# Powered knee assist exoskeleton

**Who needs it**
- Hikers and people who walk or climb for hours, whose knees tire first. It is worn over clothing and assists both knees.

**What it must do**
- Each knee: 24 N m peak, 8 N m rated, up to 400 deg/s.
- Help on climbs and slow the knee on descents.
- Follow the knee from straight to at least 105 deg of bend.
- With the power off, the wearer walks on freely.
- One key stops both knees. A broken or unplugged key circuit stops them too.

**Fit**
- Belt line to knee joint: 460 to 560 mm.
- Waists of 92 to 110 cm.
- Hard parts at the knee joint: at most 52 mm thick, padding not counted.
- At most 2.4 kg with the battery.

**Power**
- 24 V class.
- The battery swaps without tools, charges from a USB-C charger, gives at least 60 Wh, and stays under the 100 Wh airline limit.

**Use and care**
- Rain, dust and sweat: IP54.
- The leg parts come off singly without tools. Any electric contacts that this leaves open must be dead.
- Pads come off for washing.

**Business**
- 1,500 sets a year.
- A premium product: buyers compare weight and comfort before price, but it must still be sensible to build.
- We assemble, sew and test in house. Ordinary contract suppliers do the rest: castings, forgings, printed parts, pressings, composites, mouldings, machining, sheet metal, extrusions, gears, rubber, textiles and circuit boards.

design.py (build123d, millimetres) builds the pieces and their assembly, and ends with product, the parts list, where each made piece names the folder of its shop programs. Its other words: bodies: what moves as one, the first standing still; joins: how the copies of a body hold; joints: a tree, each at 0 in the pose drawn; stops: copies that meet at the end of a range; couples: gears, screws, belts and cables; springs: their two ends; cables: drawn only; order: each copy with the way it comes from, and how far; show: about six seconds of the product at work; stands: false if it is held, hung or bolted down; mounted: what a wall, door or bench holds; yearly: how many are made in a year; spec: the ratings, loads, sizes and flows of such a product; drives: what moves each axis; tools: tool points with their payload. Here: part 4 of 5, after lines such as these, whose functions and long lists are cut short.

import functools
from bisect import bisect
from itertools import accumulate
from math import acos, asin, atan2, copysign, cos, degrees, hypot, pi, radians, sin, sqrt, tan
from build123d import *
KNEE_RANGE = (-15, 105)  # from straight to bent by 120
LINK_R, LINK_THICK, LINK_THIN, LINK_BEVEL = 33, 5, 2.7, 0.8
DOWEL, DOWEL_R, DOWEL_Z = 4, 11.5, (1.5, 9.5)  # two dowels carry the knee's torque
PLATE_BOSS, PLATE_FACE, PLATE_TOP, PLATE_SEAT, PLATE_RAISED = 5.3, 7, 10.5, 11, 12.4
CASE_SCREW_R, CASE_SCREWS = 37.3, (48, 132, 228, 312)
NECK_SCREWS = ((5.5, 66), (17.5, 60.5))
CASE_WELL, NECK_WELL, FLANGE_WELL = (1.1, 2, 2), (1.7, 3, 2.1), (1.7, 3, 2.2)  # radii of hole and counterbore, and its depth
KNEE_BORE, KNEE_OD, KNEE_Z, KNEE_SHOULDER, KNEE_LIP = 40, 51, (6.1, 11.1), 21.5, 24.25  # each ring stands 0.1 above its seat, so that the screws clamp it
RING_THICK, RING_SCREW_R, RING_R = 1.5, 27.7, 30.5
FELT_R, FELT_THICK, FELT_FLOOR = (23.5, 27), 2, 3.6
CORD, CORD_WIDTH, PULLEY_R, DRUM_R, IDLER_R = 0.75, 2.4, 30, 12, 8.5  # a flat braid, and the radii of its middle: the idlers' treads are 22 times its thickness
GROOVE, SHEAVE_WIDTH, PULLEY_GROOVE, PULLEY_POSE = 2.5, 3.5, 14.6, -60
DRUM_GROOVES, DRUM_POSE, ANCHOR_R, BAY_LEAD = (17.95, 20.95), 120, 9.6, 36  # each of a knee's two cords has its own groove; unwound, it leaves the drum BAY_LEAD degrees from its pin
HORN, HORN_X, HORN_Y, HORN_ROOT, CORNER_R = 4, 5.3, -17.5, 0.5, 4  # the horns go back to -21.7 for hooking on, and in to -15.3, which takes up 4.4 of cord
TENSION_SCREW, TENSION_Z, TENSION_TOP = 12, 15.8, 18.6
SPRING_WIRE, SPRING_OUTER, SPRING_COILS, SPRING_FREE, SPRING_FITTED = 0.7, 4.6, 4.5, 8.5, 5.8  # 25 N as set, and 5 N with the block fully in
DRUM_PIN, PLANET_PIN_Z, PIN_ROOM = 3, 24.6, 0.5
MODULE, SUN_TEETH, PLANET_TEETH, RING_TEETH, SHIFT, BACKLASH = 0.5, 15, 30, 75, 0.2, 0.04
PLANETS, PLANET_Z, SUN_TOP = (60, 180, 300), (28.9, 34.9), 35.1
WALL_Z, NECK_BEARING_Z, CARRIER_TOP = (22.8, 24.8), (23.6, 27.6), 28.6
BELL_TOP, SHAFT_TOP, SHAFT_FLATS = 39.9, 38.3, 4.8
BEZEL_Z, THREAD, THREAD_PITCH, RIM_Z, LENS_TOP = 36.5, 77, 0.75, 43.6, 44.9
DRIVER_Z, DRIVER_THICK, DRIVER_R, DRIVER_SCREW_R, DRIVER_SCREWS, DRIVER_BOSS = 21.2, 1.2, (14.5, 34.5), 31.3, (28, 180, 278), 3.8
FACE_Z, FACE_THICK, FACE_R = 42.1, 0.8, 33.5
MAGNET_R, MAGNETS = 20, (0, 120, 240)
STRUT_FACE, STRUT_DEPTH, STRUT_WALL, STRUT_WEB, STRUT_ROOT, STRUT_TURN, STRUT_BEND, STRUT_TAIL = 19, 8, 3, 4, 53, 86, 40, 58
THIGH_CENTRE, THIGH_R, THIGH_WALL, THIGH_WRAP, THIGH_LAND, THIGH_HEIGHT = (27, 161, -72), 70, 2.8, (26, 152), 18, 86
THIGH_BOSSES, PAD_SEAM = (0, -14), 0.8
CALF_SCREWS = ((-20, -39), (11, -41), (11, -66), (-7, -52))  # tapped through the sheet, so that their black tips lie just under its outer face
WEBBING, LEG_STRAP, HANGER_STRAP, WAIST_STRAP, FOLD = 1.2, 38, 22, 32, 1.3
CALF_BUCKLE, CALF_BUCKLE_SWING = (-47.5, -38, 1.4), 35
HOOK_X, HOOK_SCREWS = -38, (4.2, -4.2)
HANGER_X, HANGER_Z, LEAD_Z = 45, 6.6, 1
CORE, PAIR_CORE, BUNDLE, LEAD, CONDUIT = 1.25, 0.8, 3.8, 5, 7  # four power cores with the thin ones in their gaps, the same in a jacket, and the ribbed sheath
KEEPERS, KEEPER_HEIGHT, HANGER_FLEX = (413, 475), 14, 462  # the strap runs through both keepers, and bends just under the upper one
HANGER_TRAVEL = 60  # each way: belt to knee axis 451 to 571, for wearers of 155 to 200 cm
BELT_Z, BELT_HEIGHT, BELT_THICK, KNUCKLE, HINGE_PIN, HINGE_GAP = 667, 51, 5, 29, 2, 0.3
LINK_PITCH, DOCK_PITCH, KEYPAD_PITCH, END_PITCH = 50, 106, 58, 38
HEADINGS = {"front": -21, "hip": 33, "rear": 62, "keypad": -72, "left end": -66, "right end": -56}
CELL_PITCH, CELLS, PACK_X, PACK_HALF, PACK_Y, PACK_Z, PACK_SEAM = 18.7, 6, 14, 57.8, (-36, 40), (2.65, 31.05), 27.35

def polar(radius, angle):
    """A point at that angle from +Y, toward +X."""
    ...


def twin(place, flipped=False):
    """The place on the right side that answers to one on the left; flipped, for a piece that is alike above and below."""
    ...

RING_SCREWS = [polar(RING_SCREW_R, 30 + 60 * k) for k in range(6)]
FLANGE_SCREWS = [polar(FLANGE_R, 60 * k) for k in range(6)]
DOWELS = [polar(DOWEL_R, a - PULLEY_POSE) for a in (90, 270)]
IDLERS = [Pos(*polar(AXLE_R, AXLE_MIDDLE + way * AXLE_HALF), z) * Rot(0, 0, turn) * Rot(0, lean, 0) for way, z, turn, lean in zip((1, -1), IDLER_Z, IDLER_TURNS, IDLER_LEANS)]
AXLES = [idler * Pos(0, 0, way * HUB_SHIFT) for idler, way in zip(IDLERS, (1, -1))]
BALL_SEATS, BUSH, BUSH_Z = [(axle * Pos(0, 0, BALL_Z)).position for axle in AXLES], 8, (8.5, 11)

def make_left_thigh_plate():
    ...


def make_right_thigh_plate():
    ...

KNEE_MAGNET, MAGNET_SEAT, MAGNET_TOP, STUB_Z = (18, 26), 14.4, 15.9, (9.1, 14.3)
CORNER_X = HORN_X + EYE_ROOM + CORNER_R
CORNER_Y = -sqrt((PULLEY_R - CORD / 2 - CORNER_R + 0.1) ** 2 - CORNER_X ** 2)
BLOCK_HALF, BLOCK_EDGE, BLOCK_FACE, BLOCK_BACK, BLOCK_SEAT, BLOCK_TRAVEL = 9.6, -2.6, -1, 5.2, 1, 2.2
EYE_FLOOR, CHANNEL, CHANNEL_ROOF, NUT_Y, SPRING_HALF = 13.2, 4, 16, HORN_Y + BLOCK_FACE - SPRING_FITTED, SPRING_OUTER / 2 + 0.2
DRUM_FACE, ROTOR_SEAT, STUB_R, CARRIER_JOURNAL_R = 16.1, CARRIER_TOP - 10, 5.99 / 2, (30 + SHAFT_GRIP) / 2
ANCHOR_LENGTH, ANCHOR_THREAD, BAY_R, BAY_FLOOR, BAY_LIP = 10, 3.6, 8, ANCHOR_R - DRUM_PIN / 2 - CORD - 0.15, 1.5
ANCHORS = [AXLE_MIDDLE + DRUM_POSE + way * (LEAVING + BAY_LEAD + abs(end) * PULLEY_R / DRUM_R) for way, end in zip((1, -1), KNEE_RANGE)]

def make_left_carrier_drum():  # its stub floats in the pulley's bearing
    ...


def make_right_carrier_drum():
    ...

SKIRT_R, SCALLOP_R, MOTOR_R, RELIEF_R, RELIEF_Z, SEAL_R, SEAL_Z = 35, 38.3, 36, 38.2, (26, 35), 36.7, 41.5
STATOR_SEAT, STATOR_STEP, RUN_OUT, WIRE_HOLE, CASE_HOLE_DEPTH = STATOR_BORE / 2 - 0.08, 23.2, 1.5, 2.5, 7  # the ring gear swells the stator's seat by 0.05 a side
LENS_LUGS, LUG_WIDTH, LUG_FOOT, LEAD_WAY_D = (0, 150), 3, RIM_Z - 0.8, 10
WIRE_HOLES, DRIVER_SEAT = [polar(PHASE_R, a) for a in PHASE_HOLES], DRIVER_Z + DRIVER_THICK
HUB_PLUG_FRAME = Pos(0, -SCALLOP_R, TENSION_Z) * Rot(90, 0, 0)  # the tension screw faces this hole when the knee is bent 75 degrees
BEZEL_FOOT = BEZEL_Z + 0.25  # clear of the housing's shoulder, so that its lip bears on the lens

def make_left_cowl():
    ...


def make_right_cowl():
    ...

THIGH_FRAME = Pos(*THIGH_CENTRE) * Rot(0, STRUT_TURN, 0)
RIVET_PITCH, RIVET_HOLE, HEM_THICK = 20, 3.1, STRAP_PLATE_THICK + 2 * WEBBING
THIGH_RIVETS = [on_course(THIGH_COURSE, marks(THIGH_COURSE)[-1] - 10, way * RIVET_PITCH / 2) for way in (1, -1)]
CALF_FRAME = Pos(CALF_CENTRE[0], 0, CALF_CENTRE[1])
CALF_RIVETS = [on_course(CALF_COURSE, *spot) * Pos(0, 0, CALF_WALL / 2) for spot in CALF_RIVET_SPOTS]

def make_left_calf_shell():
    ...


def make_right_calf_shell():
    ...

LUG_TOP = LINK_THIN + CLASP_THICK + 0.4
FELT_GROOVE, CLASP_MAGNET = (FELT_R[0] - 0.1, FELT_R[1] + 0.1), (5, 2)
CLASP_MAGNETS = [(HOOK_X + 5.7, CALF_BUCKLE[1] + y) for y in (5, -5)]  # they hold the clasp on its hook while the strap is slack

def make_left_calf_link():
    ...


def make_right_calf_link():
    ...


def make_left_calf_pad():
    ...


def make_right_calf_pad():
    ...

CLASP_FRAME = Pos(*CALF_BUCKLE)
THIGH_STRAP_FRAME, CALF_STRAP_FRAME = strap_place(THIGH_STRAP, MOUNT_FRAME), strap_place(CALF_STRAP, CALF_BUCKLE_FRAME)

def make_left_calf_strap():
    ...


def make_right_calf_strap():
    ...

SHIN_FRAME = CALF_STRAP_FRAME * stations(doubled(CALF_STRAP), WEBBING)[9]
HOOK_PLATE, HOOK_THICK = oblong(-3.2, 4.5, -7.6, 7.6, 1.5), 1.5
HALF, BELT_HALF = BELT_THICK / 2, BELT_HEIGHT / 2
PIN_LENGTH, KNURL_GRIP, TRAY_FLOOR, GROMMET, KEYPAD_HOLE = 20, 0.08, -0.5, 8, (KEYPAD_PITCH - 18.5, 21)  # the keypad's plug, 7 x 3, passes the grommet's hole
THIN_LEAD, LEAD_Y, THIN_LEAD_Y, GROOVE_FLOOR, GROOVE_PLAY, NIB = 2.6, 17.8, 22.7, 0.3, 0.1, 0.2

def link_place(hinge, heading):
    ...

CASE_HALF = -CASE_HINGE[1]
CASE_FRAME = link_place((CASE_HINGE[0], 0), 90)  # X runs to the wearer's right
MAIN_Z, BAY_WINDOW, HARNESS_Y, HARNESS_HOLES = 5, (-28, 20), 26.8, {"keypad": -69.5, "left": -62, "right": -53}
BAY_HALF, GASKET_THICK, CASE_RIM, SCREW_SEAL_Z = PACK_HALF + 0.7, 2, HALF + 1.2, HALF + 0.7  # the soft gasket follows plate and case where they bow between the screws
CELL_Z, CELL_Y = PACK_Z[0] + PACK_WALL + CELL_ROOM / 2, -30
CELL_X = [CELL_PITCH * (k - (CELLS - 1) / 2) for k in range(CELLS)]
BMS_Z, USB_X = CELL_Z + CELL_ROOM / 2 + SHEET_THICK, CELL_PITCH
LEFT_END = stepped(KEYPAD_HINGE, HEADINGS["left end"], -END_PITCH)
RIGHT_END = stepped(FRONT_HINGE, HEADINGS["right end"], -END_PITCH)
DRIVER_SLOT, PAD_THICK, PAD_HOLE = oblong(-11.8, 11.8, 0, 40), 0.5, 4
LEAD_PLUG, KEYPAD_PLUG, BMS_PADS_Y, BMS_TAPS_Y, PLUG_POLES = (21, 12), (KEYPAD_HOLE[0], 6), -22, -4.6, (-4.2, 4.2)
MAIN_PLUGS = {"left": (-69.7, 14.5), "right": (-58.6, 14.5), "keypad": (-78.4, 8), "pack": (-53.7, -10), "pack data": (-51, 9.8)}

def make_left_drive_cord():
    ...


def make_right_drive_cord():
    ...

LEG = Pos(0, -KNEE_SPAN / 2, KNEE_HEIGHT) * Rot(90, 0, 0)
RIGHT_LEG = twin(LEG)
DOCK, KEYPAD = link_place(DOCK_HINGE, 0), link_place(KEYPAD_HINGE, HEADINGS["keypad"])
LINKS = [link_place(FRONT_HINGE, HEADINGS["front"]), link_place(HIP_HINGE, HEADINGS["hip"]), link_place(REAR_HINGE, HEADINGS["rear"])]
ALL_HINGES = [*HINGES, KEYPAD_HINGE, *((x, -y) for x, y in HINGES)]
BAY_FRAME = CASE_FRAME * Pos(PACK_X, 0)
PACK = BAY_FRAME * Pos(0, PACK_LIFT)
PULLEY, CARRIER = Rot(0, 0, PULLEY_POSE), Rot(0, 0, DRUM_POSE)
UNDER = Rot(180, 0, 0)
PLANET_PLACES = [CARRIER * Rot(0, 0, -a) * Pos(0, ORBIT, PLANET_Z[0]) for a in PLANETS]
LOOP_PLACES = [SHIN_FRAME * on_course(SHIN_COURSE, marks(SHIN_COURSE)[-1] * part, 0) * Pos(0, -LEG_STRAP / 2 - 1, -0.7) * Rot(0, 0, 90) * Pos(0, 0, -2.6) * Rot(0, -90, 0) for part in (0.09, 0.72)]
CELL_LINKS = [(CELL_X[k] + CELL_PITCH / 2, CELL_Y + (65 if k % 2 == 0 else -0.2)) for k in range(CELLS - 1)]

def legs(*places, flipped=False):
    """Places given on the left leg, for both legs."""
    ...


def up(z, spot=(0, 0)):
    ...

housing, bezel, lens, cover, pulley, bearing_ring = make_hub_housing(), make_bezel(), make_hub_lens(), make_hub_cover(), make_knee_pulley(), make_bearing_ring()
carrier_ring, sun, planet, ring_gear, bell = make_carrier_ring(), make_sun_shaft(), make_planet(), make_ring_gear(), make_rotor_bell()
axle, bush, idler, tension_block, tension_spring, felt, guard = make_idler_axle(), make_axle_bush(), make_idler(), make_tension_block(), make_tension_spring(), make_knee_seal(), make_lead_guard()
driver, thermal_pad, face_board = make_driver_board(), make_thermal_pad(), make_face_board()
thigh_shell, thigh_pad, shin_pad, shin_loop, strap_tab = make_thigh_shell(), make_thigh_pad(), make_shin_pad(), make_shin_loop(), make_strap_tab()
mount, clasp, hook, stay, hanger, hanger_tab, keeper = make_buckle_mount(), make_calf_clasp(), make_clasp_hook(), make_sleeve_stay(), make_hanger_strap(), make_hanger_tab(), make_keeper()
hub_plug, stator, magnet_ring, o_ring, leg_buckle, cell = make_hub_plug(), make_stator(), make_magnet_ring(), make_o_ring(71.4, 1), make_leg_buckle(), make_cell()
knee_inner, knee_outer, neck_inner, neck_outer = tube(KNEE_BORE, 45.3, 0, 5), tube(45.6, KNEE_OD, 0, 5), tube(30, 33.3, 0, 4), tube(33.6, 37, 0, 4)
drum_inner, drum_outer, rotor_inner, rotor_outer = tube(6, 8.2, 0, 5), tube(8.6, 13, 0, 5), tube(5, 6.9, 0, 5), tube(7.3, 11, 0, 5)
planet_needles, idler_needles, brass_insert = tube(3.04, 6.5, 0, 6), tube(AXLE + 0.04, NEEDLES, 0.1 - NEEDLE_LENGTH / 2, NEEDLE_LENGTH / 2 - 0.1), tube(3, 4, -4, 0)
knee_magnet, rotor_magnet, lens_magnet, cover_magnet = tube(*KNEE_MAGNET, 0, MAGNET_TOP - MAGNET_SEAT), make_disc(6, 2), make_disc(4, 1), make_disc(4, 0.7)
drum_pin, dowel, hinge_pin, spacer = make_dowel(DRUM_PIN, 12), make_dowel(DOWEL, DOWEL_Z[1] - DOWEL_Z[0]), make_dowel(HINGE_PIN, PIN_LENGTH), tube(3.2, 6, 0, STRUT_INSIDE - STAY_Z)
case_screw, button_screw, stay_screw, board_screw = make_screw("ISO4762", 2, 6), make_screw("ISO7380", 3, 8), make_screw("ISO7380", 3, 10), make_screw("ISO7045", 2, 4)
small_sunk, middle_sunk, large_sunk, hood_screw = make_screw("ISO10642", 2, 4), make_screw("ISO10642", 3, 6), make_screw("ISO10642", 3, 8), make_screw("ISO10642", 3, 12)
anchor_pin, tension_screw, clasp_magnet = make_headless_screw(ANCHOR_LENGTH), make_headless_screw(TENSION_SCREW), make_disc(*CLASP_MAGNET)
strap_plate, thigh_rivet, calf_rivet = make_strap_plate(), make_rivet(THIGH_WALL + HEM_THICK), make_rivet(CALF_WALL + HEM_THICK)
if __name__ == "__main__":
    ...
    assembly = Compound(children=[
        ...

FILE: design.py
        *[place * button_screw for place in legs(*(up(FLANGE_WELL[2], spot) * UNDER for spot in FLANGE_SCREWS), *(up(PLATE_BOSS + NECK_WELL[2], spot) * UNDER for spot in NECK_SCREWS), *(THIGH_FRAME * Pos(x, 0, THIGH_R + STRUT_DEPTH) for x in THIGH_BOSSES))],  # Button screw
        LEG * make_left_cowl(),  # Left cowl-1
        RIGHT_LEG * make_right_cowl(),  # Right cowl-1
        LEG * make_left_thigh_plate(),  # Left thigh plate-1
        RIGHT_LEG * make_right_thigh_plate(),  # Right thigh plate-1
        *[place * housing for place in legs(up(0))],  # Hub housing
        *[place * hub_plug for place in legs(HUB_PLUG_FRAME)],  # Hub plug
        *[place * guard for place in legs(up(0))],  # Lead guard
        *[place * case_screw for place in legs(*(up(PLATE_FACE + CASE_WELL[2], polar(CASE_SCREW_R, a)) * UNDER for a in CASE_SCREWS))],  # Housing screw
        *[place * bezel for place in legs(up(0))],  # Bezel
        *[place * lens for place in legs(up(0))],  # Hub lens
        *[place * cover for place in legs(up(0))],  # Hub cover
        *[place * o_ring for place in legs(up(SEAL_Z + 0.65))],  # Lens O-ring
        *[place * lens_magnet for place in legs(*(up(LENS_TOP - 1, polar(MAGNET_R, a)) for a in MAGNETS))],  # Lens magnet
        *[place * cover_magnet for place in legs(*(up(LENS_TOP, polar(MAGNET_R, a)) for a in MAGNETS))],  # Cover magnet
        *[place * face_board for place in legs(up(FACE_Z))],  # Face board
        *[place * driver for place in legs(up(DRIVER_SEAT) * Rot(0, 180, 0))],  # Driver board
        *[place * thermal_pad for place in legs(up(WALL_Z[0] - PAD_THICK))],  # Thermal pad
        *[hub * up(DRIVER_Z, polar(DRIVER_SCREW_R, a)) * UNDER * board_screw for hub in legs(up(0)) for a in DRIVER_SCREWS],  # Driver screw
        *[place * stator for place in legs(up(0))],  # Motor stator
        *[place * magnet_ring for place in legs(up(0))],  # Motor rotor
        *[place * bell for place in legs(up(0))],  # Rotor bell
        *[place * rotor_magnet for place in legs(up(SHAFT_TOP))],  # Rotor encoder magnet
        *[place * sun for place in legs(up(0))],  # Sun shaft
        *[place * rotor_inner for place in legs(up(ROTOR_SEAT), up(ROTOR_SEAT + 5))],  # Rotor bearing inner
        *[place * rotor_outer for place in legs(up(ROTOR_SEAT), up(ROTOR_SEAT + 5))],  # Rotor bearing outer
        *[place * ring_gear for place in legs(up(NECK_BEARING_Z[1]))],  # Ring gear
        *[place * planet for place in legs(*PLANET_PLACES)],  # Planet
        *[place * planet_needles for place in legs(*PLANET_PLACES)],  # Planet needle cup
        *[place * drum_pin for place in legs(*(place * up(PLANET_PIN_Z - PLANET_Z[0]) for place in PLANET_PLACES))],  # Drum pin
        *[place * anchor_pin for place in legs(*(CARRIER * up(DRUM_FACE, polar(ANCHOR_R, a)) * UNDER for a in ANCHORS))],  # Anchor pin
        LEG * CARRIER * make_left_carrier_drum(),  # Left carrier drum-1
        twin(LEG * CARRIER) * make_right_carrier_drum(),  # Right carrier drum-1
        *[place * carrier_ring for place in legs(CARRIER * up(SUN_TOP))],  # Carrier ring
        *[place * neck_inner for place in legs(up(NECK_BEARING_Z[0]))],  # Carrier bearing inner
        *[place * neck_outer for place in legs(up(NECK_BEARING_Z[0]))],  # Carrier bearing outer
        *[place * drum_inner for place in legs(up(STUB_Z[0]))],  # Drum bearing inner
        *[place * drum_outer for place in legs(up(STUB_Z[0]))],  # Drum bearing outer
        *[place * idler for place in legs(IDLERS[0], IDLERS[1] * UNDER)],  # Idler
        *[place * idler_needles for place in legs(*AXLES)],  # Idler needle cage
        *[place * axle for place in legs(*AXLES)],  # Idler axle
        *[place * bush for place in legs(*(Pos(seat.X, seat.Y, BUSH_Z[0]) for seat in BALL_SEATS))],  # Axle bush
        LEG * make_left_drive_cord(),  # Left drive cord-1
        RIGHT_LEG * make_right_drive_cord(),  # Right drive cord-1
        *[place * pulley for place in legs(PULLEY)],  # Knee pulley
        *[place * tension_block for place in legs(PULLEY * Pos(0, HORN_Y))],  # Tension block
        *[place * tension_screw for place in legs(PULLEY * Pos(0, HORN_Y + BLOCK_FACE + BLOCK_SEAT - TENSION_SCREW, TENSION_Z) * Rot(90, 0, 0))],  # Tension screw
        *[place * tension_spring for place in legs(PULLEY * Pos(0, NUT_Y, TENSION_Z) * Rot(-90, 0, 0))],  # Tension spring
        *[place * knee_magnet for place in legs(up(MAGNET_SEAT))],  # Knee encoder magnet
        *[place * dowel for place in legs(*(up(DOWEL_Z[0], spot) for spot in DOWELS))],  # Flange dowel
        *[place * knee_inner for place in legs(up(KNEE_Z[0]))],  # Knee bearing inner
        *[place * knee_outer for place in legs(up(KNEE_Z[0]))],  # Knee bearing outer
        *[place * bearing_ring for place in legs(up(KNEE_Z[1]))],  # Bearing ring
        *[place * felt for place in legs(up(FELT_FLOOR))],  # Knee seal
        *[place * small_sunk for place in legs(*(up(KNEE_Z[1] + RING_THICK, spot) for spot in RING_SCREWS), *(Pos(HOOK_X, CALF_BUCKLE[1] + y, LUG_TOP + HOOK_THICK) for y in HOOK_SCREWS))],  # Small sunk screw
        *[place * middle_sunk for place in legs(*(up(0, spot) * UNDER for spot in CALF_SCREWS))],  # Sunk screw
        *[place * clasp_magnet for place in legs(*(up(LINK_THIN - CLASP_MAGNET[1], spot) for spot in CLASP_MAGNETS))],  # Clasp magnet
        LEG * make_left_calf_link(),  # Left calf link-1
        RIGHT_LEG * make_right_calf_link(),  # Right calf link-1
        LEG * CALF_FRAME * make_left_calf_shell(),  # Left calf shell-1
        twin(LEG * CALF_FRAME) * make_right_calf_shell(),  # Right calf shell-1
        LEG * make_left_calf_pad(),  # Left calf pad-1
        RIGHT_LEG * make_right_calf_pad(),  # Right calf pad-1
        LEG * CALF_STRAP_FRAME * make_left_calf_strap(),  # Left calf strap-1
        twin(LEG * CALF_STRAP_FRAME) * make_right_calf_strap(),  # Right calf strap-1
        *[place * calf_rivet for place in legs(*(CALF_FRAME * seat * up(HEM_THICK) for seat in CALF_RIVETS))],  # Calf rivet
        *[place * strap_plate for place in legs(*(seat * up(WEBBING, (0, -RIVET_PITCH / 2)) for seat in (THIGH_FRAME * THIGH_RIVETS[0], CALF_FRAME * CALF_RIVETS[0])), flipped=True)],  # Strap plate
        *[place * shin_pad for place in legs(SHIN_FRAME, flipped=True)],  # Shin pad
        *[place * shin_loop for place in legs(*LOOP_PLACES, flipped=True)],  # Shin loop
        *[place * clasp for place in legs(CLASP_FRAME, flipped=True)],  # Calf clasp
        *[place * hook for place in legs(Pos(HOOK_X, CALF_BUCKLE[1], LUG_TOP), flipped=True)],  # Clasp hook
    ])


# ---------------------------------------------------------------- the product

GRAPHITE, BLACK, CLOTH, FOAM = "#48494b plastic", "#262628 plastic", "#3a3b3e fabric", "#2e2f31 fabric"

NYLON, STEEL, GEAR, ALLOY = "PA6-GF30", "stainless steel 304", "case-hardening steel 16MnCr5", "aluminium 7075-T6"
MADE = {
    (NYLON, GRAPHITE): ["Back plate", "Belt link", "Left dock link", "Right dock link", "Belt end", "Keypad back", "Hanger clip"],
    (NYLON, "#343436 plastic"): ["Buckle mount", "Thigh shell"],
    ("PC-ABS", GRAPHITE): ["Keypad case"],
    ("PC-ABS", "#5a5b5d plastic"): ["Hub cover"],
    ("PC-ABS V0", BLACK): ["Rear case", "Battery case", "Battery lid"],
    ("PC", "#30255e plastic"): ["Left cowl", "Right cowl"],
    ("PC", "white plastic"): ["Hub lens"],
    ("PC", "#18181a plastic"): ["Gauge window"],
    ("PP", "#3a3b3e plastic"): ["Sleeve stay"],
    ("TPE", "#e88a2c rubber"): ["Stop key"],
    ("silicone", "#1c1c1e rubber"): ["Battery cap", "Harness seal"],
    ("PET", "white plastic"): ["Cell insulator", "Lead guard"],
    ("felt", "#1c1c1e fabric"): ["Knee seal"],
    ("silicone", "grey rubber"): ["Thermal pad"],
    ("foam", FOAM): ["Lumbar pad", "Side pad", "Thigh pad", "Left calf pad", "Right calf pad", "Shin pad"],
    ("foam", "#1c1c1e rubber"): ["Case gasket", "Keypad gasket", "Battery seal"],
    ("fabric", CLOTH): ["Left waist strap", "Right waist strap", "Hanger strap", "Left sleeve", "Right sleeve", "Left thigh strap", "Right thigh strap", "Left calf strap", "Right calf strap"],
    ("fabric", "#47484b fabric"): ["Hanger tab", "Strap tab", "Keeper", "Left waist keeper", "Right waist keeper", "Shin loop"],
    (ALLOY, "#2a2a2c anodised aluminium"): ["Left thigh plate", "Right thigh plate", "Left calf link", "Right calf link", "Left idler hood", "Right idler hood", "Left thigh strut", "Right thigh strut"],
    (ALLOY, "#343436 anodised aluminium"): ["Left calf shell", "Right calf shell"],
    (ALLOY, "aluminium"): ["Knee pulley", "Left carrier drum", "Right carrier drum", "Rotor bell"],
    ("aluminium 6061-T6", "#2a2a2c anodised aluminium"): ["Hub housing"],
    ("aluminium 6061-T6", "#5a5b5d anodised aluminium"): ["Bezel"],
    ("aluminium 5052-H32", "aluminium"): ["Strap plate"],
    (STEEL, "stainless steel"): ["Bearing ring", "Carrier ring"],
    (STEEL, "#3c3c3e paint"): ["Clasp hook"],
    ("stainless steel 430", "#3c3c3e paint"): ["Calf clasp"],
    (GEAR, "blackened steel"): ["Idler", "Idler axle"],
    ("bearing steel 100Cr6", "blackened steel"): ["Axle bush"],
    (GEAR, "steel"): ["Sun shaft", "Planet"],
    ("alloy steel 42CrMo4", "steel"): ["Ring gear"],
    ("alloy steel 42CrMo4", "blackened steel"): ["Tension block"],
    ("spring steel", "steel"): ["Tension spring"],
    ("FR4", "green"): ["Driver board", "Face board", "Main board", "Keypad board", "Battery board"],
}
pieces = {name: {"folder": name.lower().replace(" ", "_"), "material": material, "finish": finish} for (material, finish), names in MADE.items() for name in names}
pieces["Sleeve stay"]["flexible"] = True
pieces["Hub housing"]["threads"] = [{"male": True, "d": THREAD, "pitch": THREAD_PITCH, "from": [0, 0, BEZEL_Z + RUN_OUT], "to": [0, 0, LUG_FOOT]}]
pieces["Bezel"]["threads"] = [{"male": False, "d": THREAD, "pitch": THREAD_PITCH, "from": [0, 0, BEZEL_FOOT], "to": [0, 0, LENS_TOP - RUN_OUT]}]
for name, standard in {"Housing screw": "ISO4762 M2x6", "Button screw": "ISO7380 M3x8", "Driver screw": "ISO7045 M2x4", "Small sunk screw": "ISO10642 M2x4", "Sunk screw": "ISO10642 M3x6", "Mount screw": "ISO10642 M3x8",
                       "Shell screw": "TAPPING 2.9x9.5", "Keypad screw": "TAPPING 2.2x9.5", "Main board screw": "TAPPING 2.2x6.5", "Brass insert": "INSERT M3x4", "Thigh rivet": "RIVET 3x7.7", "Calf rivet": "RIVET 3x8.9",
                       "Stay screw": "ISO7380 M3x10", "Hood screw": "ISO10642 M3x12", "Tension screw": "ISO4026 M3x12", "Lens O-ring": "ORING 71.4x1", "Screw O-ring": "ORING 3x1",
                       "Rotor bearing inner": "BEARING 685", "Rotor bearing outer": "BEARING 685", "Drum bearing inner": "BEARING 686", "Drum bearing outer": "BEARING 686",
                       "Lens magnet": "MAGNET 4x1", "Cover magnet": "MAGNET 4x0.7", "Clasp magnet": "MAGNET 5x2"}.items():
    pieces[name] = {"bought": standard}
for name in ("Housing screw", "Mount screw", "Thigh rivet", "Calf rivet", "Small sunk screw", "Sunk screw", "Shell screw"):
    pieces[name]["finish"] = "blackened steel"
MOTOR = "frameless brushless outrunner motor 68 x 13, 24 V, 0.65 N m rated, 2 N m and 18 A peak, 1500 rpm"
BRAID = "pair of cords, flat braid 2.4 x 0.75 of pre-stretched low-creep polyethylene, 3.5 kN, with eyes braided in"
for name, (sold_as, material, finish, grams) in {
    "Motor stator": (MOTOR, "steel", "copper", 100), "Motor rotor": (MOTOR, "steel", "steel", 51),
    "Knee bearing inner": ("crossed roller bearing 40 x 51 x 5", "steel", "steel", 11), "Knee bearing outer": ("crossed roller bearing 40 x 51 x 5", "steel", "steel", 12),
    "Carrier bearing inner": ("sealed ball bearing 6706, 30 x 37 x 4", "steel", "steel", 3.5), "Carrier bearing outer": ("sealed ball bearing 6706, 30 x 37 x 4", "steel", "steel", 4),
    "Planet needle cup": ("needle bearing HK0306, 3 x 6.5 x 6", "steel", "steel", 1), "Idler needle cage": ("needle roller and cage K6 x 9 x 8", "steel", "steel", 0.8),
    "Drum pin": ("hardened dowel pin ISO 8734, 3 x 12", "steel", "steel", 0.7), "Flange dowel": ("hardened dowel pin ISO 8734, 4 x 8", "steel", "steel", 0.8),
    "Stay spacer": ("round spacer 6 x 3.2 x 5", "aluminium", "black paint", 0.3),
    "Knee encoder magnet": ("ring magnet 26 x 18 x 1.5, magnetised across", "steel", "nickel", 3.1), "Rotor encoder magnet": ("disc magnet 6 x 2, magnetised across its diameter", "steel", "nickel", 0.4),
    "Hinge pin": ("knurled hinge pin 2 x 20", "stainless steel", "blackened steel", 0.5),
    "Left drive cord": (BRAID, "cord", "white plastic", 0.8), "Right drive cord": (BRAID, "cord", "white plastic", 0.8),
    "Anchor pin": ("slotted headless screw with shank ISO 2342, M3 x 10", "steel", "steel", 0.5), "Hub plug": ("blind plug for a 3 mm hole", "rubber", "black rubber", 0.05),
    "Leg buckle": ("sliding-bar buckle for 38 mm webbing", "stainless steel", "#58595b paint", 7),
    "Waist buckle socket": ("quick-release belt buckle with two friction bars, for 32 mm webbing", "aluminium", "#3c3c3e paint", 28), "Waist buckle tongue": ("quick-release belt buckle with two friction bars, for 32 mm webbing", "aluminium", "#3c3c3e paint", 17),
    "Dock socket": ("sealed spring-pin socket, 4 poles and a short detect pin, 24 V 15 A", "PA6", BLACK, 2), "Dock plug": ("sealed contact plug, 4 poles and a detect pad, 24 V 15 A", "PA6", BLACK, 3),
    "Battery socket": ("sealed blade battery socket with a raised head, 5 poles, 30 A", "PA6", BLACK, 5), "Battery plug": ("sealed blade battery plug, 5 poles, 30 A", "PA6", BLACK, 2),
    "Cell": ("lithium-ion cell 18650, 3.6 V, 3.5 Ah, 25 A for a second", "steel", "#3f8f5a plastic", 47),
    "Cell link": ("nickel-plated steel strip 0.2 x 8 x 26", "steel", "nickel", 0.4), "Cell tab": ("nickel-plated steel tab 0.2 x 8 x 8", "steel", "nickel", 0.1),
    "Vent membrane": ("self-adhesive pressure vent 10 x 0.3, ePTFE membrane on a polyester backing, 5.5 active, IP67", "PET", "white plastic", 0.02),
    "Small grommet": ("slit grommet for an 8 mm hole, bore 2.6", "rubber", "black rubber", 0.3), "Well plug": ("blind plug for a 4.6 mm hole", "rubber", "black rubber", 0.05),
    "Upper lead sheath": ("slit corrugated polyurethane conduit 7, 193 long", "TPU", "#303032 rubber", 4), "Lower lead sheath": ("slit corrugated polyurethane conduit 7, 36 long", "TPU", "#303032 rubber", 0.7),
}.items():
    pieces[name] = {"bought": sold_as, "material": material, "finish": finish, "grams": grams}
pieces["Anchor pin"]["threads"] = [{"male": True, "d": DRUM_PIN, "pitch": 0.5, "from": [0, 0, ANCHOR_THREAD - ANCHOR_LENGTH], "to": [0, 0, -ANCHOR_LENGTH]}]

bodies, joins, joints, couples, stops, drives, springs, order = {"back": []}, [], [], [], [], [], [], []


def spot_on(frame, *point):
    return [round(v, 2) for v in (frame * Pos(*point)).position]


def way_on(frame, *way):
    return [round(v, 4) for v in ((frame * Pos(*way)).position - frame.position).normalized()]


def put(names, way=None, travel=30, **more):
    names = [names] if isinstance(names, str) else list(names)
    return {"put": names, **({"from": way, "travel": travel} if way else {}), **more}


def group(name, *steps):
    return {"group": name, "steps": list(steps)}


def copies(name, *numbers):
    return [f"{name}-{n}" for n in numbers]


# The rear case, with the main board and the battery.
BACKWARD, FORWARD, ABOVE, BELOW = [1, 0, 0], [-1, 0, 0], [0, 0, 1], [0, 0, -1]
CELL_NAMES = copies("Cell", *range(1, CELLS + 1))
joins += [["Vent membrane-1", "Back plate-1", "glue"], ["Battery socket-1", "Rear case-1", "glue"], ["Battery seal-1", "Battery socket-1", "glue"], ["Battery lid-1", "Battery case-1", "weld"], ["Battery plug-1", "Battery case-1", "glue"], ["Battery lid-1", "Rear case-1", "snap"],
          ["Lumbar pad-1", "Back plate-1", "glue"],  # hook and loop, so that it comes off for washing
          *([name, "Battery case-1", "glue"] for name in CELL_NAMES), *(["Cell insulator-1", name, "glue"] for name in CELL_NAMES), ["Battery board-1", "Cell insulator-1", "glue"],
          *([f"Cell link-{k + 1}", CELL_NAMES[k + n], "weld"] for k in range(CELLS - 1) for n in (0, 1)), ["Cell tab-1", "Cell-1", "weld"], ["Cell tab-2", "Cell-6", "weld"]]
bodies["battery cap"] = ["Battery cap-1"]
joints.append({"name": "battery cap", "type": "slide", "on": "back", "moves": "battery cap", "at": spot_on(PACK, 0, PACK_Y[1], CELL_Z), "axis": ABOVE, "range": [0, 15], "loose": True, "holds_by": ["Battery cap-1", "Battery case-1"]})
order += [put("Back plate-1"), put("Vent membrane-1", BACKWARD), group("harness seal", put("Harness seal-1"), put("Harness seal-2", BELOW)), put("@harness seal", BACKWARD),  # once the harnesses' plugs are through the window
          put(["Case gasket-1", *copies("Screw O-ring", 1, 2, 3, 4)], BACKWARD), put("Main board-1", BACKWARD), put(copies("Main board screw", 1, 2, 3, 4), BACKWARD),
          group("battery socket", put("Battery socket-1"), put("Battery seal-1", ABOVE)), group("rear case", put("Rear case-1"), put("@battery socket", FORWARD, 40)), put("@rear case", BACKWARD, 40), put(copies("Shell screw", 1, 2, 3, 4), FORWARD),
          group("cell block", put("Cell insulator-1"), put(CELL_NAMES[::2], FORWARD), put(CELL_NAMES[1::2], FORWARD),  # welded from both ends while they are free
                put(copies("Cell link", 1, 3, 5), ABOVE), put(copies("Cell link", 2, 4) + copies("Cell tab", 1, 2), BELOW), put("Battery board-1", BACKWARD)),
          group("battery", put("Battery case-1"), put("Battery plug-1", BACKWARD), put("@cell block", BACKWARD), put("Battery lid-1", BACKWARD), put("Battery cap-1", ABOVE))]

# The belt: a chain of links from the back plate round each hip.
KEYPAD_IN, WELL_PLUGS = way_on(KEYPAD, 0, 0, -1), copies("Well plug", 1, 2, 3, 4)
joins += [["Gauge window-1", "Keypad case-1", "glue"], ["Stop key-1", "Keypad case-1", "glue"], *([name, "Keypad back-1", "press"] for name in WELL_PLUGS)]
order += [group("keypad", put("Keypad case-1"), put("Stop key-1", path=[[8 * v for v in way_on(KEYPAD, -1, 0, 0)], [30 * v for v in KEYPAD_IN]]), put("Gauge window-1", way_on(KEYPAD, 1, 0, 0)),
                put(["Keypad gasket-1", "Keypad board-1"], KEYPAD_IN), put("Keypad back-1", KEYPAD_IN), put("Small grommet-1", KEYPAD_IN), put(copies("Keypad screw", 1, 2, 3, 4), KEYPAD_IN), put(WELL_PLUGS, KEYPAD_IN))]
CHAINS = {"left": [("rear link", "Belt link-3"), ("hip link", "Belt link-2"), ("dock", "Left dock link-1"), ("front link", "Belt link-1"), ("keypad", "Keypad back-1"), ("belt end", "Belt end-1")],
          "right": [("rear link", "Belt link-6"), ("hip link", "Belt link-5"), ("dock", "Right dock link-1"), ("front link", "Belt link-4"), ("belt end", "Belt end-2")]}
CHAIN_PLACES, hinge = {"rear link": LINKS[2], "hip link": LINKS[1], "dock": DOCK, "front link": LINKS[0], "keypad": KEYPAD}, 0
for side, chain in CHAINS.items():
    parent, lugs = "back", "Back plate-1"
    for link, copy in chain:
        x, y = ALL_HINGES[hinge]
        pins = copies("Hinge pin", 2 * hinge + 1, 2 * hinge + 2)
        bodies[f"{side} {link}"] = [copy]
        bodies[parent] += pins
        joins += [[pin, lugs, "press"] for pin in pins]
        joints.append({"name": f"{side} {link} hinge", "type": "hinge", "on": parent, "moves": f"{side} {link}", "at": [x, y, BELT_Z], "axis": ABOVE if side == "left" else BELOW, "range": [0 if link in ("dock", "front link") else -30, 35], "limp": True})
        way = way_on(CHAIN_PLACES[link], -1, 0, 0) if link != "belt end" else way_on(link_place((0, 0), HEADINGS[f"{side} end"]), -1, 0, 0)
        order += [put("@keypad" if link == "keypad" else copy, [way[0], way[1] * (1 if side == "left" else -1), 0], 10), put(pins[0], ABOVE), put(pins[1], BELOW)]
        parent, lugs, hinge = f"{side} {link}", copy, hinge + 1
bodies["left keypad"] += ["Keypad case-1", "Keypad board-1", "Stop key-1", "Gauge window-1", "Keypad gasket-1", "Small grommet-1", *WELL_PLUGS, *copies("Keypad screw", 1, 2, 3, 4)]
order += [put("Lumbar pad-1", FORWARD, 40)]
for side, half in (("left", "Waist buckle tongue-1"), ("right", "Waist buckle socket-1")):
    strap, tidy = f"{side.title()} waist strap-1", f"{side.title()} waist keeper-1"
    x, y = LEFT_END if side == "left" else (RIGHT_END[0], -RIGHT_END[1])
    bodies[f"{side} waist strap"] = [strap, half, tidy]
    joins += [[strap, half, "tie"], [tidy, strap, "sew"]]  # the webbing is hitched round the buckle's friction bar, which locks it under load
    joints.append({"name": f"{side} waist strap", "type": "hinge", "on": f"{side} belt end", "moves": f"{side} waist strap", "at": [x, y, BELT_Z], "axis": ABOVE, "slack": True, "flexes": strap})
    order += [put(half, FORWARD), put(strap, in_place="threaded"), put(tidy, in_place="wound")]

# The two knee units.
CORD_RATIO, PEAK_TORQUE = PULLEY_R / DRUM_R, 24
for n, side in enumerate(("left", "right")):
    hand, frame, flip = side.title(), (LEG, RIGHT_LEG)[n], 1 - 2 * n
    one = lambda name: f"{name}-{n + 1}"
    own = lambda name: f"{hand} {name}-1"
    some = lambda name, count, *which: copies(name, *(n * count + k for k in which or range(1, count + 1)))
    at = lambda x, y, z: spot_on(frame, flip * x, y, z)
    towards = lambda place, *way: [v * (flip if k == 1 else 1) for k, v in enumerate(way_on(LEG * place, *way))]
    out, inward, axis = [0, -flip, 0], [0, flip, 0], [0, -1, 0]
    thigh, calf, carrier_body, rotor, dock = (f"{side} {name}" for name in ("thigh", "calf", "carrier", "rotor", "dock"))
    plate, strut, hood, drum, cord, link, calf_shell = map(own, ("thigh plate", "thigh strut", "idler hood", "carrier drum", "drive cord", "calf link", "calf shell"))
    buckles, tabs, strap_plates, inserts, planets, idlers = some("Leg buckle", 2), some("Strap tab", 2), some("Strap plate", 2), some("Brass insert", 4), some("Planet", 3), some("Idler", 2)
    flange_screws, neck_screws, tail_screws = some("Button screw", 10, 1, 2, 3, 4, 5, 6), some("Button screw", 10, 7, 8), some("Button screw", 10, 9, 10)
    ring_screws, hook_screws, clasp_magnets = some("Small sunk screw", 8, 1, 2, 3, 4, 5, 6), some("Small sunk screw", 8, 7, 8), some("Clasp magnet", 2)
    calf_screws, dowels, axles, cages, drum_pins = some("Sunk screw", 4), some("Flange dowel", 2), some("Idler axle", 2), some("Idler needle cage", 2), some("Drum pin", 3)

    bodies[dock] += [one("Dock socket"), one("Side pad"), one("Hanger clip"), one("Dock plug"), *some("Keeper", 2, 2)]
    bodies[thigh] = [plate, strut, hood, cord, own("cowl"), own("sleeve"), own("thigh strap"), buckles[0], tabs[0], strap_plates[0], *inserts, *neck_screws, *tail_screws, *ring_screws, *axles,
                     *map(one, ("Hanger strap", "Hanger tab", "Upper lead sheath", "Lower lead sheath", "Sleeve stay", "Thigh shell", "Thigh pad", "Buckle mount", "Hub housing", "Bezel", "Hub lens", "Hub cover", "Lens O-ring",
                                "Face board", "Driver board", "Thermal pad", "Motor stator", "Ring gear", "Carrier bearing outer", "Knee bearing outer", "Bearing ring", "Lead guard", "Hub plug", "Hood screw")), *some("Axle bush", 2),
                     *some("Keeper", 2, 1), *some("Stay screw", 2), *some("Stay spacer", 2), *some("Thigh rivet", 2), *some("Mount screw", 2), *some("Housing screw", 4), *some("Lens magnet", 3), *some("Cover magnet", 3), *some("Driver screw", 3)]
    bodies[calf] = [link, calf_shell, own("calf pad"), own("calf strap"), buckles[1], tabs[1], strap_plates[1], *flange_screws, *hook_screws, *calf_screws, *dowels, *clasp_magnets, *some("Calf rivet", 2), *some("Shin loop", 2),
                    *map(one, ("Knee pulley", "Tension block", "Tension screw", "Tension spring", "Knee seal", "Knee encoder magnet", "Knee bearing inner", "Drum bearing outer", "Shin pad", "Calf clasp", "Clasp hook"))]
    bodies[carrier_body] = [drum, *map(one, ("Carrier ring", "Carrier bearing inner", "Drum bearing inner")), *drum_pins, *some("Anchor pin", 2), *some("Rotor bearing outer", 2)]
    bodies[rotor] = [*map(one, ("Sun shaft", "Rotor bell", "Motor rotor", "Rotor encoder magnet")), *some("Rotor bearing inner", 2)]

    knee = f"{side} knee"
    joints += [{"name": f"{side} hanger", "type": "hinge", "on": dock, "moves": thigh, "at": at(HANGER_X, HANGER_FLEX, HANGER_Z), "axis": [0, 1, 0], "range": [-30, 100], "flexes": one("Hanger strap"), "holds_by": "load"},
               {"name": knee, "type": "hinge", "on": thigh, "moves": calf, "at": at(0, 0, KNEE_Z[0]), "axis": axis, "range": list(KNEE_RANGE)},
               {"name": carrier_body, "type": "hinge", "on": thigh, "moves": carrier_body, "at": at(0, 0, NECK_BEARING_Z[0]), "axis": axis},
               {"name": rotor, "type": "hinge", "on": thigh, "moves": rotor, "at": at(0, 0, CARRIER_TOP), "axis": axis}]
    stops += [{"joint": knee, "at": end, "between": [link, plate]} for end in KNEE_RANGE]
    couples.append({"follows": carrier_body, "drive": knee, "ratio": -CORD_RATIO, "between": [drum, one("Knee pulley")], "belt": cord, "crossed": True})
    for k, (planet_name, cup, place) in enumerate(zip(planets, some("Planet needle cup", 3), PLANET_PLACES), 1):
        bodies[f"{side} planet {k}"] = [planet_name, cup]
        joins.append([cup, planet_name, "press"])
        joints.append({"name": f"{side} planet {k}", "type": "hinge", "on": carrier_body, "moves": f"{side} planet {k}", "at": at(*place.position), "axis": axis})
        couples.append({"follows": f"{side} planet {k}", "drive": carrier_body, "ratio": -RING_TEETH / PLANET_TEETH, "between": [planet_name, one("Ring gear")]})
    couples.append({"follows": rotor, "drive": carrier_body, "ratio": 1 + RING_TEETH / SUN_TEETH, "between": [one("Sun shaft"), planets[0]]})
    for k, (idler_name, cage, place) in enumerate(zip(idlers, cages, IDLERS), 1):
        bodies[f"{side} idler {k}"] = [idler_name, cage]
        joints.append({"name": f"{side} idler {k}", "type": "hinge", "on": thigh, "moves": f"{side} idler {k}", "at": at(*place.position), "axis": [flip * v for v in towards(place, 0, 0, 1)]})
        couples.append({"follows": f"{side} idler {k}", "drive": knee, "between": [idler_name, one("Knee pulley")], "belt": cord})
    springs.append({"copy": one("Tension spring"), **{end: [calf, at(*(PULLEY * Pos(0, y, TENSION_Z)).position)] for end, y in (("from", NUT_Y), ("to", NUT_Y + SPRING_FITTED))}})
    drives.append({"joint": knee, "by": [one("Motor stator"), one("Motor rotor")], "rated": 8, "peak": PEAK_TORQUE, "speed": 400, "brake": False})

    joins += [[a, b, "press"] for a, b in [
        (one("Drum bearing outer"), one("Knee pulley")), *((pin, one("Knee pulley")) for pin in dowels),
        (one("Carrier bearing inner"), drum), (one("Ring gear"), one("Hub housing")), (one("Hub plug"), one("Hub housing")), *((name, plate) for name in some("Axle bush", 2)),
        *((pin, name) for pin in drum_pins for name in (drum, one("Carrier ring"))),
        *((ring, one("Sun shaft")) for ring in some("Rotor bearing inner", 2)),
        *((name, one("Thigh shell")) for name in inserts[:2]), *((name, one("Buckle mount")) for name in inserts[2:])]]  # the knurled inserts are pressed in hot
    joins += [[a, b, "glue"] for a, b in [
        (one("Motor stator"), one("Hub housing")), (one("Motor rotor"), one("Rotor bell")), (one("Rotor encoder magnet"), one("Sun shaft")), (one("Knee encoder magnet"), one("Knee pulley")), (one("Face board"), one("Hub lens")),
        *((name, one("Hub lens")) for name in some("Lens magnet", 3)), *((name, one("Hub cover")) for name in some("Cover magnet", 3)), *((name, link) for name in clasp_magnets), (one("Lead guard"), one("Hub housing")),
        (one("Carrier bearing outer"), one("Hub housing")), *((name, drum) for name in some("Rotor bearing outer", 2)), (one("Sun shaft"), one("Rotor bell")), *((name, hood) for name in axles),  # slip fits with retaining compound
        (hood, one("Hub housing")), (hood, plate),  # sealant
        (one("Dock socket"), own("dock link")), (one("Dock plug"), one("Hanger clip")), (one("Lower lead sheath"), strut),
        (own("cowl"), strut),
        (one("Thigh pad"), one("Thigh shell")), (own("calf pad"), calf_shell), (one("Side pad"), own("dock link"))]]  # the pads hold by hook and loop
    joins += [[a, b, "sew"] for a, b in [
        (one("Hanger strap"), one("Sleeve stay")), (one("Hanger tab"), one("Hanger strap")), (tabs[0], own("thigh strap")), (tabs[1], own("calf strap")), *((name, one("Shin pad")) for name in some("Shin loop", 2)),
        (own("sleeve"), one("Sleeve stay")),  # the same stitches shut the sleeve's open seam
        (one("Shin pad"), own("calf strap"))]]  # only its two loops hold it, and it slides along the strap
    joins += [[a, b, "magnet"] for a, b in [*zip(some("Cover magnet", 3), some("Lens magnet", 3)), *((one("Calf clasp"), name) for name in clasp_magnets)]]
    joins += [[one("Hanger clip"), own("dock link"), "snap"], [buckles[1], one("Calf clasp"), "linked"]]
    joins += [[a, b, "sew"] for a, b in zip(some("Keeper", 2), (one("Upper lead sheath"), one("Dock plug")))]  # the loops are sewn shut round the lead, and no stitch enters it or the strap, which is drawn through them
    joins.append([some("Keeper", 2)[0], one("Hanger strap"), "clamp"])  # the lower loop's stretch grips the strap, which a hand pulls through it

    order += [
        *(group(f"{side} planet {k}", put(name), put(cup, out)) for k, (name, cup) in enumerate(zip(planets, some("Planet needle cup", 3)), 1)),
        *(group(f"{side} idler {k}", put(axle), put(cage, towards(place, 0, 0, 1)), put(name, towards(place, 0, 0, 1))) for k, (axle, cage, name, place) in enumerate(zip(axles, cages, idlers, AXLES), 1)),
        group(f"{side} sun", put(one("Sun shaft")), *(put(pair, inward) for pair in list(zip(some("Rotor bearing inner", 2), some("Rotor bearing outer", 2)))[::-1])),
        group(f"{side} carrier", put(drum), put(drum_pins, out), put([one("Carrier bearing inner"), one("Carrier bearing outer")], inward)),
        group(f"{side} rotor", put(one("Rotor bell")), put(one("Motor rotor"), inward)),
        group(f"{side} drive", put(one("Hub housing")), put(f"@{side} carrier", out, 40), put(one("Ring gear"), out), put(one("Motor stator"), out), put(f"@{side} sun", out),
              *(put(f"@{side} planet {k}", out) for k in (1, 2, 3)), put(one("Carrier ring"), out), put(one("Thermal pad"), inward), put(one("Driver board"), inward), put(some("Driver screw", 3), inward),
              put(one("Lead guard"), out), put(f"@{side} rotor", out), put(one("Rotor encoder magnet"), out)),
        group(f"{side} pulley", put(one("Knee pulley")), put([one("Drum bearing inner"), one("Drum bearing outer")], out), put(one("Knee encoder magnet"), out), put(dowels, inward),
              put(one("Tension block"), out), put(one("Tension screw"), towards(PULLEY, 0, -1, 0), 12)),
        group(f"{side} plate", put(plate), put([one("Knee bearing inner"), one("Knee bearing outer")], out), put(one("Bearing ring"), out), put(ring_screws, out), put(some("Axle bush", 2), out)),
        group(f"{side} lens", put(one("Hub lens")), put(some("Lens magnet", 3), out), put([one("Face board"), one("Lens O-ring")], inward)),
        group(f"{side} cover", put(one("Hub cover")), put(some("Cover magnet", 3), inward)),
        group(f"{side} mount", put(one("Buckle mount")), put(inserts[2:], inward), put(buckles[0], inward)),
        group(f"{side} strut", put(strut), put(f"@{side} mount", out), put(some("Mount screw", 2), inward), put(one("Lower lead sheath"), inward)),
        group(f"{side} shell", put(one("Thigh shell")), put(inserts[:2], towards(THIGH_FRAME, 0, 0, 1))),
        group(f"{side} sleeve", put(own("sleeve")), put(one("Sleeve stay"), ABOVE, 200)),
        group(f"{side} clip", put(one("Hanger clip")), put(one("Dock plug"), inward)),
        group(f"{side} clasp", put(one("Calf clasp")), put(buckles[1], in_place="opened")),  # it is the clasp whose curl is shut round the buckle's bar
        group(f"{side} calf", put(link), put([one("Knee seal"), *clasp_magnets], out), put(calf_shell, out, 100), put(calf_screws, inward), put(f"@{side} clasp", out), put(one("Clasp hook"), out), put(hook_screws, out),
              put(own("calf strap"), in_place="threaded"), put(strap_plates[1], BELOW, 45), put(some("Calf rivet", 2), towards(CALF_FRAME * CALF_RIVETS[0], 0, 0, 1), 10), put(tabs[1], in_place="tied"),
              put(one("Shin pad"), towards(SHIN_FRAME, -0.3, 0, -1), 15), put(some("Shin loop", 2), in_place="tied")),  # tabs, loops and keepers are sewn on after threading
        group(f"{side} leg", put(f"@{side} drive"), put(f"@{side} lens", out), put(one("Bezel"), out), put(hood, inward),
              put(cord, in_place="wound"), put(some("Anchor pin", 2), inward, 15),  # the hub's inner side is still open, and each cord's far end is free
              *(put(f"@{side} idler {k}", towards(AXLES[k - 1], 0, 0, -1), 20) for k in (2, 1)),  # each goes in with its cord laid round it
              put(f"@{side} pulley", inward),  # the block is backed off over the pulley's window: the eyes are hooked on there, the block is pushed in, and the spring goes in behind it
              put(one("Tension spring"), inward, 15, aside={one("Tension screw"): [(SPRING_FITTED + BLOCK_SEAT) * v for v in towards(PULLEY, 0, -1, 0)]}),
              put(f"@{side} plate", inward), put(some("Housing screw", 4), inward), put(one("Hood screw"), out), put(f"@{side} strut", out), put(neck_screws, inward), put(one("Hub plug"), BELOW, 10),
              put(f"@{side} cover", out), put(own("cowl"), out, 40), put(some("Stay spacer", 2), inward), put(f"@{side} sleeve", inward), put(some("Stay screw", 2), inward),
              put(f"@{side} shell", towards(THIGH_FRAME, 0, 0, -1), 12), put(tail_screws, towards(THIGH_FRAME, 0, 0, 1)), put(own("thigh strap"), in_place="threaded"), put(strap_plates[0], BELOW, 45),
              put(some("Thigh rivet", 2), towards(THIGH_FRAME * THIGH_RIVETS[0], 0, 0, 1), 10), put(tabs[0], in_place="tied"), put(one("Thigh pad"), ABOVE, 110),
              put(f"@{side} calf", inward, 15), put(flange_screws, inward), put(own("calf pad"), BELOW, 120),
              put(f"@{side} clip", out), put(one("Hanger strap"), in_place="threaded"), put(one("Upper lead sheath"), in_place="opened"), put(one("Hanger tab"), BELOW), put(some("Keeper", 2), in_place="wound")),
        put(one("Dock socket"), inward), put(one("Side pad"), inward), put(f"@{side} leg", out, 40)]
order.append(put("@battery", ABOVE, 90))


def cord_end(way):
    """Where a cord turns in from the pulley's groove, and its eye lies round a horn of the tension block."""
    corner, horn, start = Vector(way * CORNER_X, CORNER_Y), Vector(way * HORN_X, HORN_Y), 180 - degrees(atan2(CORNER_X, -CORNER_Y))
    spots = [*(corner + polar(CORNER_R + CORD / 2, way * a) for a in (start, start + 40, start + 80, 270)), *(horn + polar((HORN + CORD) / 2, way * a) for a in (80, 35, -10, -55, -100, -145))]
    return [(spot.X, spot.Y, PULLEY_GROOVE) for spot in spots]


def drum_eye(angle, z):
    """A cord's other eye, round its pin in the drum."""
    spots = [Vector(polar(ANCHOR_R, angle)) + polar((DRUM_PIN + CORD) / 2, angle + a) for a in range(20, 341, 40)]
    return [(spot.X, spot.Y, z) for spot in spots]


def cable(size, finish, points):
    """points: (body, place); each is passed in the direction from the one before to the one after."""
    ways = [(Vector(*points[min(k + 1, len(points) - 1)][1]) - Vector(*p)).normalized() + (Vector(*p) - Vector(*points[k - 1][1])).normalized() if 0 < k < len(points) - 1
            else Vector(*points[max(k, 1)][1]) - Vector(*points[max(k, 1) - 1][1]) for k, (_, p) in enumerate(points)]
    return {"d": size, "finish": finish, "through": [[body, list(p), [round(v, 3) for v in way.normalized()]] for (body, p), way in zip(points, ways)]}


def laid(body, frame, *points, side="left"):
    """Points given in a frame of the left side, on that side or mirrored to the right."""
    return [(body, [x, y if side == "left" else -y, z]) for x, y, z in (spot_on(frame, *point) for point in points)]


def in_groove(pitch, height, size):
    """In a link's groove behind its nibs, and out of it at both hinges."""
    clear, seated = -HALF - size / 2 - 0.2, GROOVE_FLOOR - size / 2
    return [(pitch - 4, height, clear), *((x, height, seated) for x in (pitch - 19, pitch - 23, 23, 19)), (4, height, clear)]


def round_the_hip(side, height, size):
    """Along the inner face of the belt, from the back plate to the dock link."""
    return [*laid("back", CASE_FRAME, (12 - CASE_HALF, height + 1, -HALF - size / 2 - 0.2), side=side),
            *(point for link in ("rear link", "hip link") for point in laid(f"{side} {link}", CHAIN_PLACES[link], *in_groove(LINK_PITCH, height, size), side=side)),
            *laid(f"{side} dock", DOCK, in_groove(DOCK_PITCH, height, size)[0], side=side)]


def through_the_plate(plug, *onward):
    """Out of the rear case, through the seal in the back plate."""
    return laid("back", CASE_FRAME, *((HARNESS_HOLES[plug], HARNESS_Y, z) for z in (SHEATH_END, 2, -HALF - 1.5)), *onward)


def service_loop(side):
    """A loose turn behind the lumbar pad. It gives 19 before it is down to three diameters; opening the belt's three hinges draws 10."""
    turn = [(x - 66, y - 1, -19.4 + 2 * k) for k in range(8) for x, y in [polar(SERVICE_LOOP, -45 - 45 * k)]]
    return laid("back", CASE_FRAME, *turn, side=side)


def spare_lead():
    """A long loop in the sleeve, which gives or takes the hanger's travel and keeps its bends of three diameters."""
    foot, small, large = 185, 3 * LEAD, 3 * LEAD + 3
    head = foot + HANGER_TRAVEL / 2
    lower = [(HANGER_X + 0.5 + x, foot + y, 2) for x, y in (polar(large, a) for a in range(90, 271, 30))]
    upper = [(HANGER_X + 0.5 - large + small + x, head + y, 1 - k / 3) for k, (x, y) in enumerate(polar(small, a) for a in range(-90, 91, 30))]
    return [(HANGER_X + 2, 254, LEAD_Z), (HANGER_X + 9, 242, LEAD_Z), (lower[0][0] - 2.5, head + 14, 1.6), (lower[0][0], head, 2), (lower[0][0], foot + 4, 2), *lower, (lower[-1][0], foot + 4, 1.9), (lower[-1][0], head - 4, 1.1), *upper,
            (upper[-1][0], head - 4, -1.2), (upper[-1][0], foot + 10, -2.3), (55, 180, -2.9), (48.5, 166, -2.9), (42, 154, -1.7)]


def over_the_board(plug, pole, spot, top):
    """From a pole of a plug on the main board, in an arch under the case's roof, to its spot in the harness, where the jacket begins."""
    start, end, radius = Vector(*MAIN_PLUGS[plug]) + pole, Vector(HARNESS_HOLES[plug], HARNESS_Y) + spot, 5
    way = (end - start).normalized()
    quarter = lambda foot, side, angles: [(*tuple(foot + way * (side * radius * (1 - cos(radians(a)))))[:2], MAIN_Z + top + radius * sin(radians(a))) for a in angles]
    return laid("back", CASE_FRAME, (start.X, start.Y, MAIN_Z + top / 2), *quarter(start, 1, (0, 45, 90)), *quarter(end, -1, (90, 45, 0)), (end.X, end.Y, SHEATH_END))


#   PACK, 19 to 24.7 V, 24 A for a second: six cells, through the battery board's fuses and cut-off, the blade plug and two 2.5 mm2 leads, to the main board. Each cell has its tap.
#     The battery board's processor boots the cell monitor, and reports through an optocoupler, so that no wire bypasses the cut-off.
#     USB Type-C charges at 1.7 A and stops at 4.12 V a cell, which leaves 6 Wh for a descent's braking; beyond that the drivers burn it in the windings.
#   LEGS, the same volts, 12 A a leg for a second: a switch and a 10 A fuse for each leg on the main board, then harness, dock and ribbed lead to each driver board.
#     A leg's switch closes only while its dock's short detect pin touches the plug, so an empty dock is dead, and a clip that comes off is switched off before its poles part.
#     Each pole has two 0.5 mm2 cores, and two contacts in every plug (8.5 A each on the main board, 6.5 A each on the driver board).
#     The CAN pair runs with them; every node is clocked from a crystal, and has a transceiver that bears 60 V and a suppressor.
#   12 V, 50 mA: a converter on each driver board for its gate drivers.
#   3.3 V, 0.5 A: a converter on the main board for its processor, sensors and the keypad; one on each driver board for its processor, inertial unit, knee encoder and the face board.
#   Each motor: three half bridges on its driver board, 18 A peak, by three 0.75 mm2 phase leads. Rotor encoder and light: on the face board, by a flat lead behind its guard.
#   Stop key: the keypad board holds the thin harness's STOP core high, and the key shorts it to ground, which no leak overrides. The key, a broken core or a pulled plug clears a latch
#     on the main board, which opens both LEGS switches and keeps them open until the processor arms it anew. The same key wakes the unit. There are no brakes or fans.
SHEATH_END, MATED_PLUG, SERVICE_LOOP = 10, 19.2, 18
PLUG_PINS = [(x, y) for y in (-4.5, -1.5, 1.5, 4.5) for x in (-1.5, 1.5)]
CORE_SPOTS = [*(polar(CORE / sqrt(2), a) for a in (225, 135, 315, 45)), *(polar((BUNDLE - PAIR_CORE) / 2, a) for a in (270, 90, 0))]
BLACK_LEAD, RED_LEAD, BMS_TOP = "#303032 rubber", "red rubber", BMS_Z + 1
JACKET_HEIGHTS, BUNDLE_HEIGHTS = [(4, 12.5), (11, 13.6), (17, 13.6)], [(17, 13.6), (24, 15.4), (30, 18.7), (36, 20.2), (44, 20.3), (51, 20.1), (58, 19.3)]  # along its groove; the jacket ends in the strut's root
cables = []
for x in (CELL_X[0], CELL_X[-1]):  # nickel strips, 8 wide, from the end cells
    cables.append(cable(0.3, "nickel", laid("back", PACK, (x, CELL_Y - 0.1, CELL_Z + 4), (x, CELL_Y - 0.1, BMS_Z), (x, CELL_Y + 1.5, BMS_TOP + 0.3), (x, BMS_PADS_Y, BMS_TOP + 0.25))))
for x, y in CELL_LINKS:
    way = [(x, y, BMS_Z)] if y > 0 else [(x, y, BMS_Z), (x, y + 3, BMS_TOP + 1.8), (x, BMS_TAPS_Y - 6, BMS_TOP + 1.8), (x, BMS_TAPS_Y, BMS_TOP + 0.5)]
    cables.append(cable(0.8, "white rubber", laid("back", PACK, (x, y, CELL_Z + 4), *way)))
(PACK_PLUG_X, PACK_PLUG_Y), (DATA_X, DATA_Y) = MAIN_PLUGS["pack"], MAIN_PLUGS["pack data"]

for x, size, finish, pad, z, end in ((PLUG_POLES[1], 3, RED_LEAD, BMS_PADS_Y, 24.2, [(PACK_PLUG_X - 2.5, PACK_PLUG_Y - back, MAIN_Z + 18) for back in (6, 0)]),
                                     (PLUG_POLES[0], 3, BLACK_LEAD, BMS_PADS_Y, 21.1, [(PACK_PLUG_X + 2.5, PACK_PLUG_Y - back, MAIN_Z + 18) for back in (6, 0)]),
                                     (0, 0.8, "white rubber", BMS_TAPS_Y, 19.1, [(PACK_PLUG_X + 6, PACK_PLUG_Y, 19), (DATA_X, DATA_Y - 5, 17), (DATA_X, DATA_Y, MAIN_Z + 6)])):
    cables.append(cable(size, finish, laid("back", PACK, (x, pad, BMS_TOP + size / 2 + 0.1), (x, PACK_Y[0] + 4, BMS_TOP + size / 2 + 0.1))))
    cables.append(cable(size, finish, laid("back", BAY_FRAME, (x, PACK_Y[0] - 6, z), *((run, PACK_Y[0] - 8, z) for run in (x - 10, -25, -35, -45)), *((2 - BAY_HALF + u, PACK_Y[0] + 1 + v, z) for u, v in (polar(9, a) for a in range(180, 271, 30))))
                        + laid("back", CASE_FRAME, *end)))

# The keypad's harness has five cores. Each leg's lead has four power cores and the CAN pair, and in the belt a seventh, to the dock's detect pin; all are thin-walled.
# A cable tie behind each seal and grommet takes their pull
cables.append(cable(THIN_LEAD, BLACK_LEAD, [
    *laid("back", CASE_FRAME, *((*MAIN_PLUGS["keypad"], z) for z in (MAIN_Z + 6, 18)), (-77.2, 10.6, 25.2), (-74, 17.4, 28.2), (-70.7, 24.2, 25.2), (HARNESS_HOLES["keypad"], HARNESS_Y, 18)),
    *through_the_plate("keypad", (-69.5, 26.5, -14), (-72, 26, -21), (-78.5, 25.5, -23.5), (-85, 25, -20.8), (-88, 24.5, -15), (-91, 23.8, -9.3), (-97, 23.2, -5.8)),  # this bow gives 25; opening the belt's five hinges draws 13
    *round_the_hip("left", THIN_LEAD_Y, THIN_LEAD)[1:],
    *laid("left dock", DOCK, *in_groove(DOCK_PITCH, THIN_LEAD_Y, THIN_LEAD)[1:]), *laid("left front link", LINKS[0], *in_groove(LINK_PITCH, THIN_LEAD_Y, THIN_LEAD)[:-1], (12, THIN_LEAD_Y, -2.9)),
    *laid("left keypad", KEYPAD, (KEYPAD_PITCH - 4, 22, -9.4), *((KEYPAD_HOLE[0] + 8 + x, KEYPAD_HOLE[1], z - 2) for x, z in (polar(8, a) for a in range(180, 271, 30))), (*KEYPAD_HOLE, 0.5))]))
cables.append(cable(0.6, "white rubber", laid("left keypad", KEYPAD, (*KEYPAD_HOLE, 0.5), (KEYPAD_HOLE[0], KEYPAD_HOLE[1] - 0.8, 2.2), (KEYPAD_HOLE[0], KEYPAD_HOLE[1] - 2.7, 3), (KEYPAD_PLUG[0], KEYPAD_PLUG[1] + 3, 3))))  # its cores, side by side
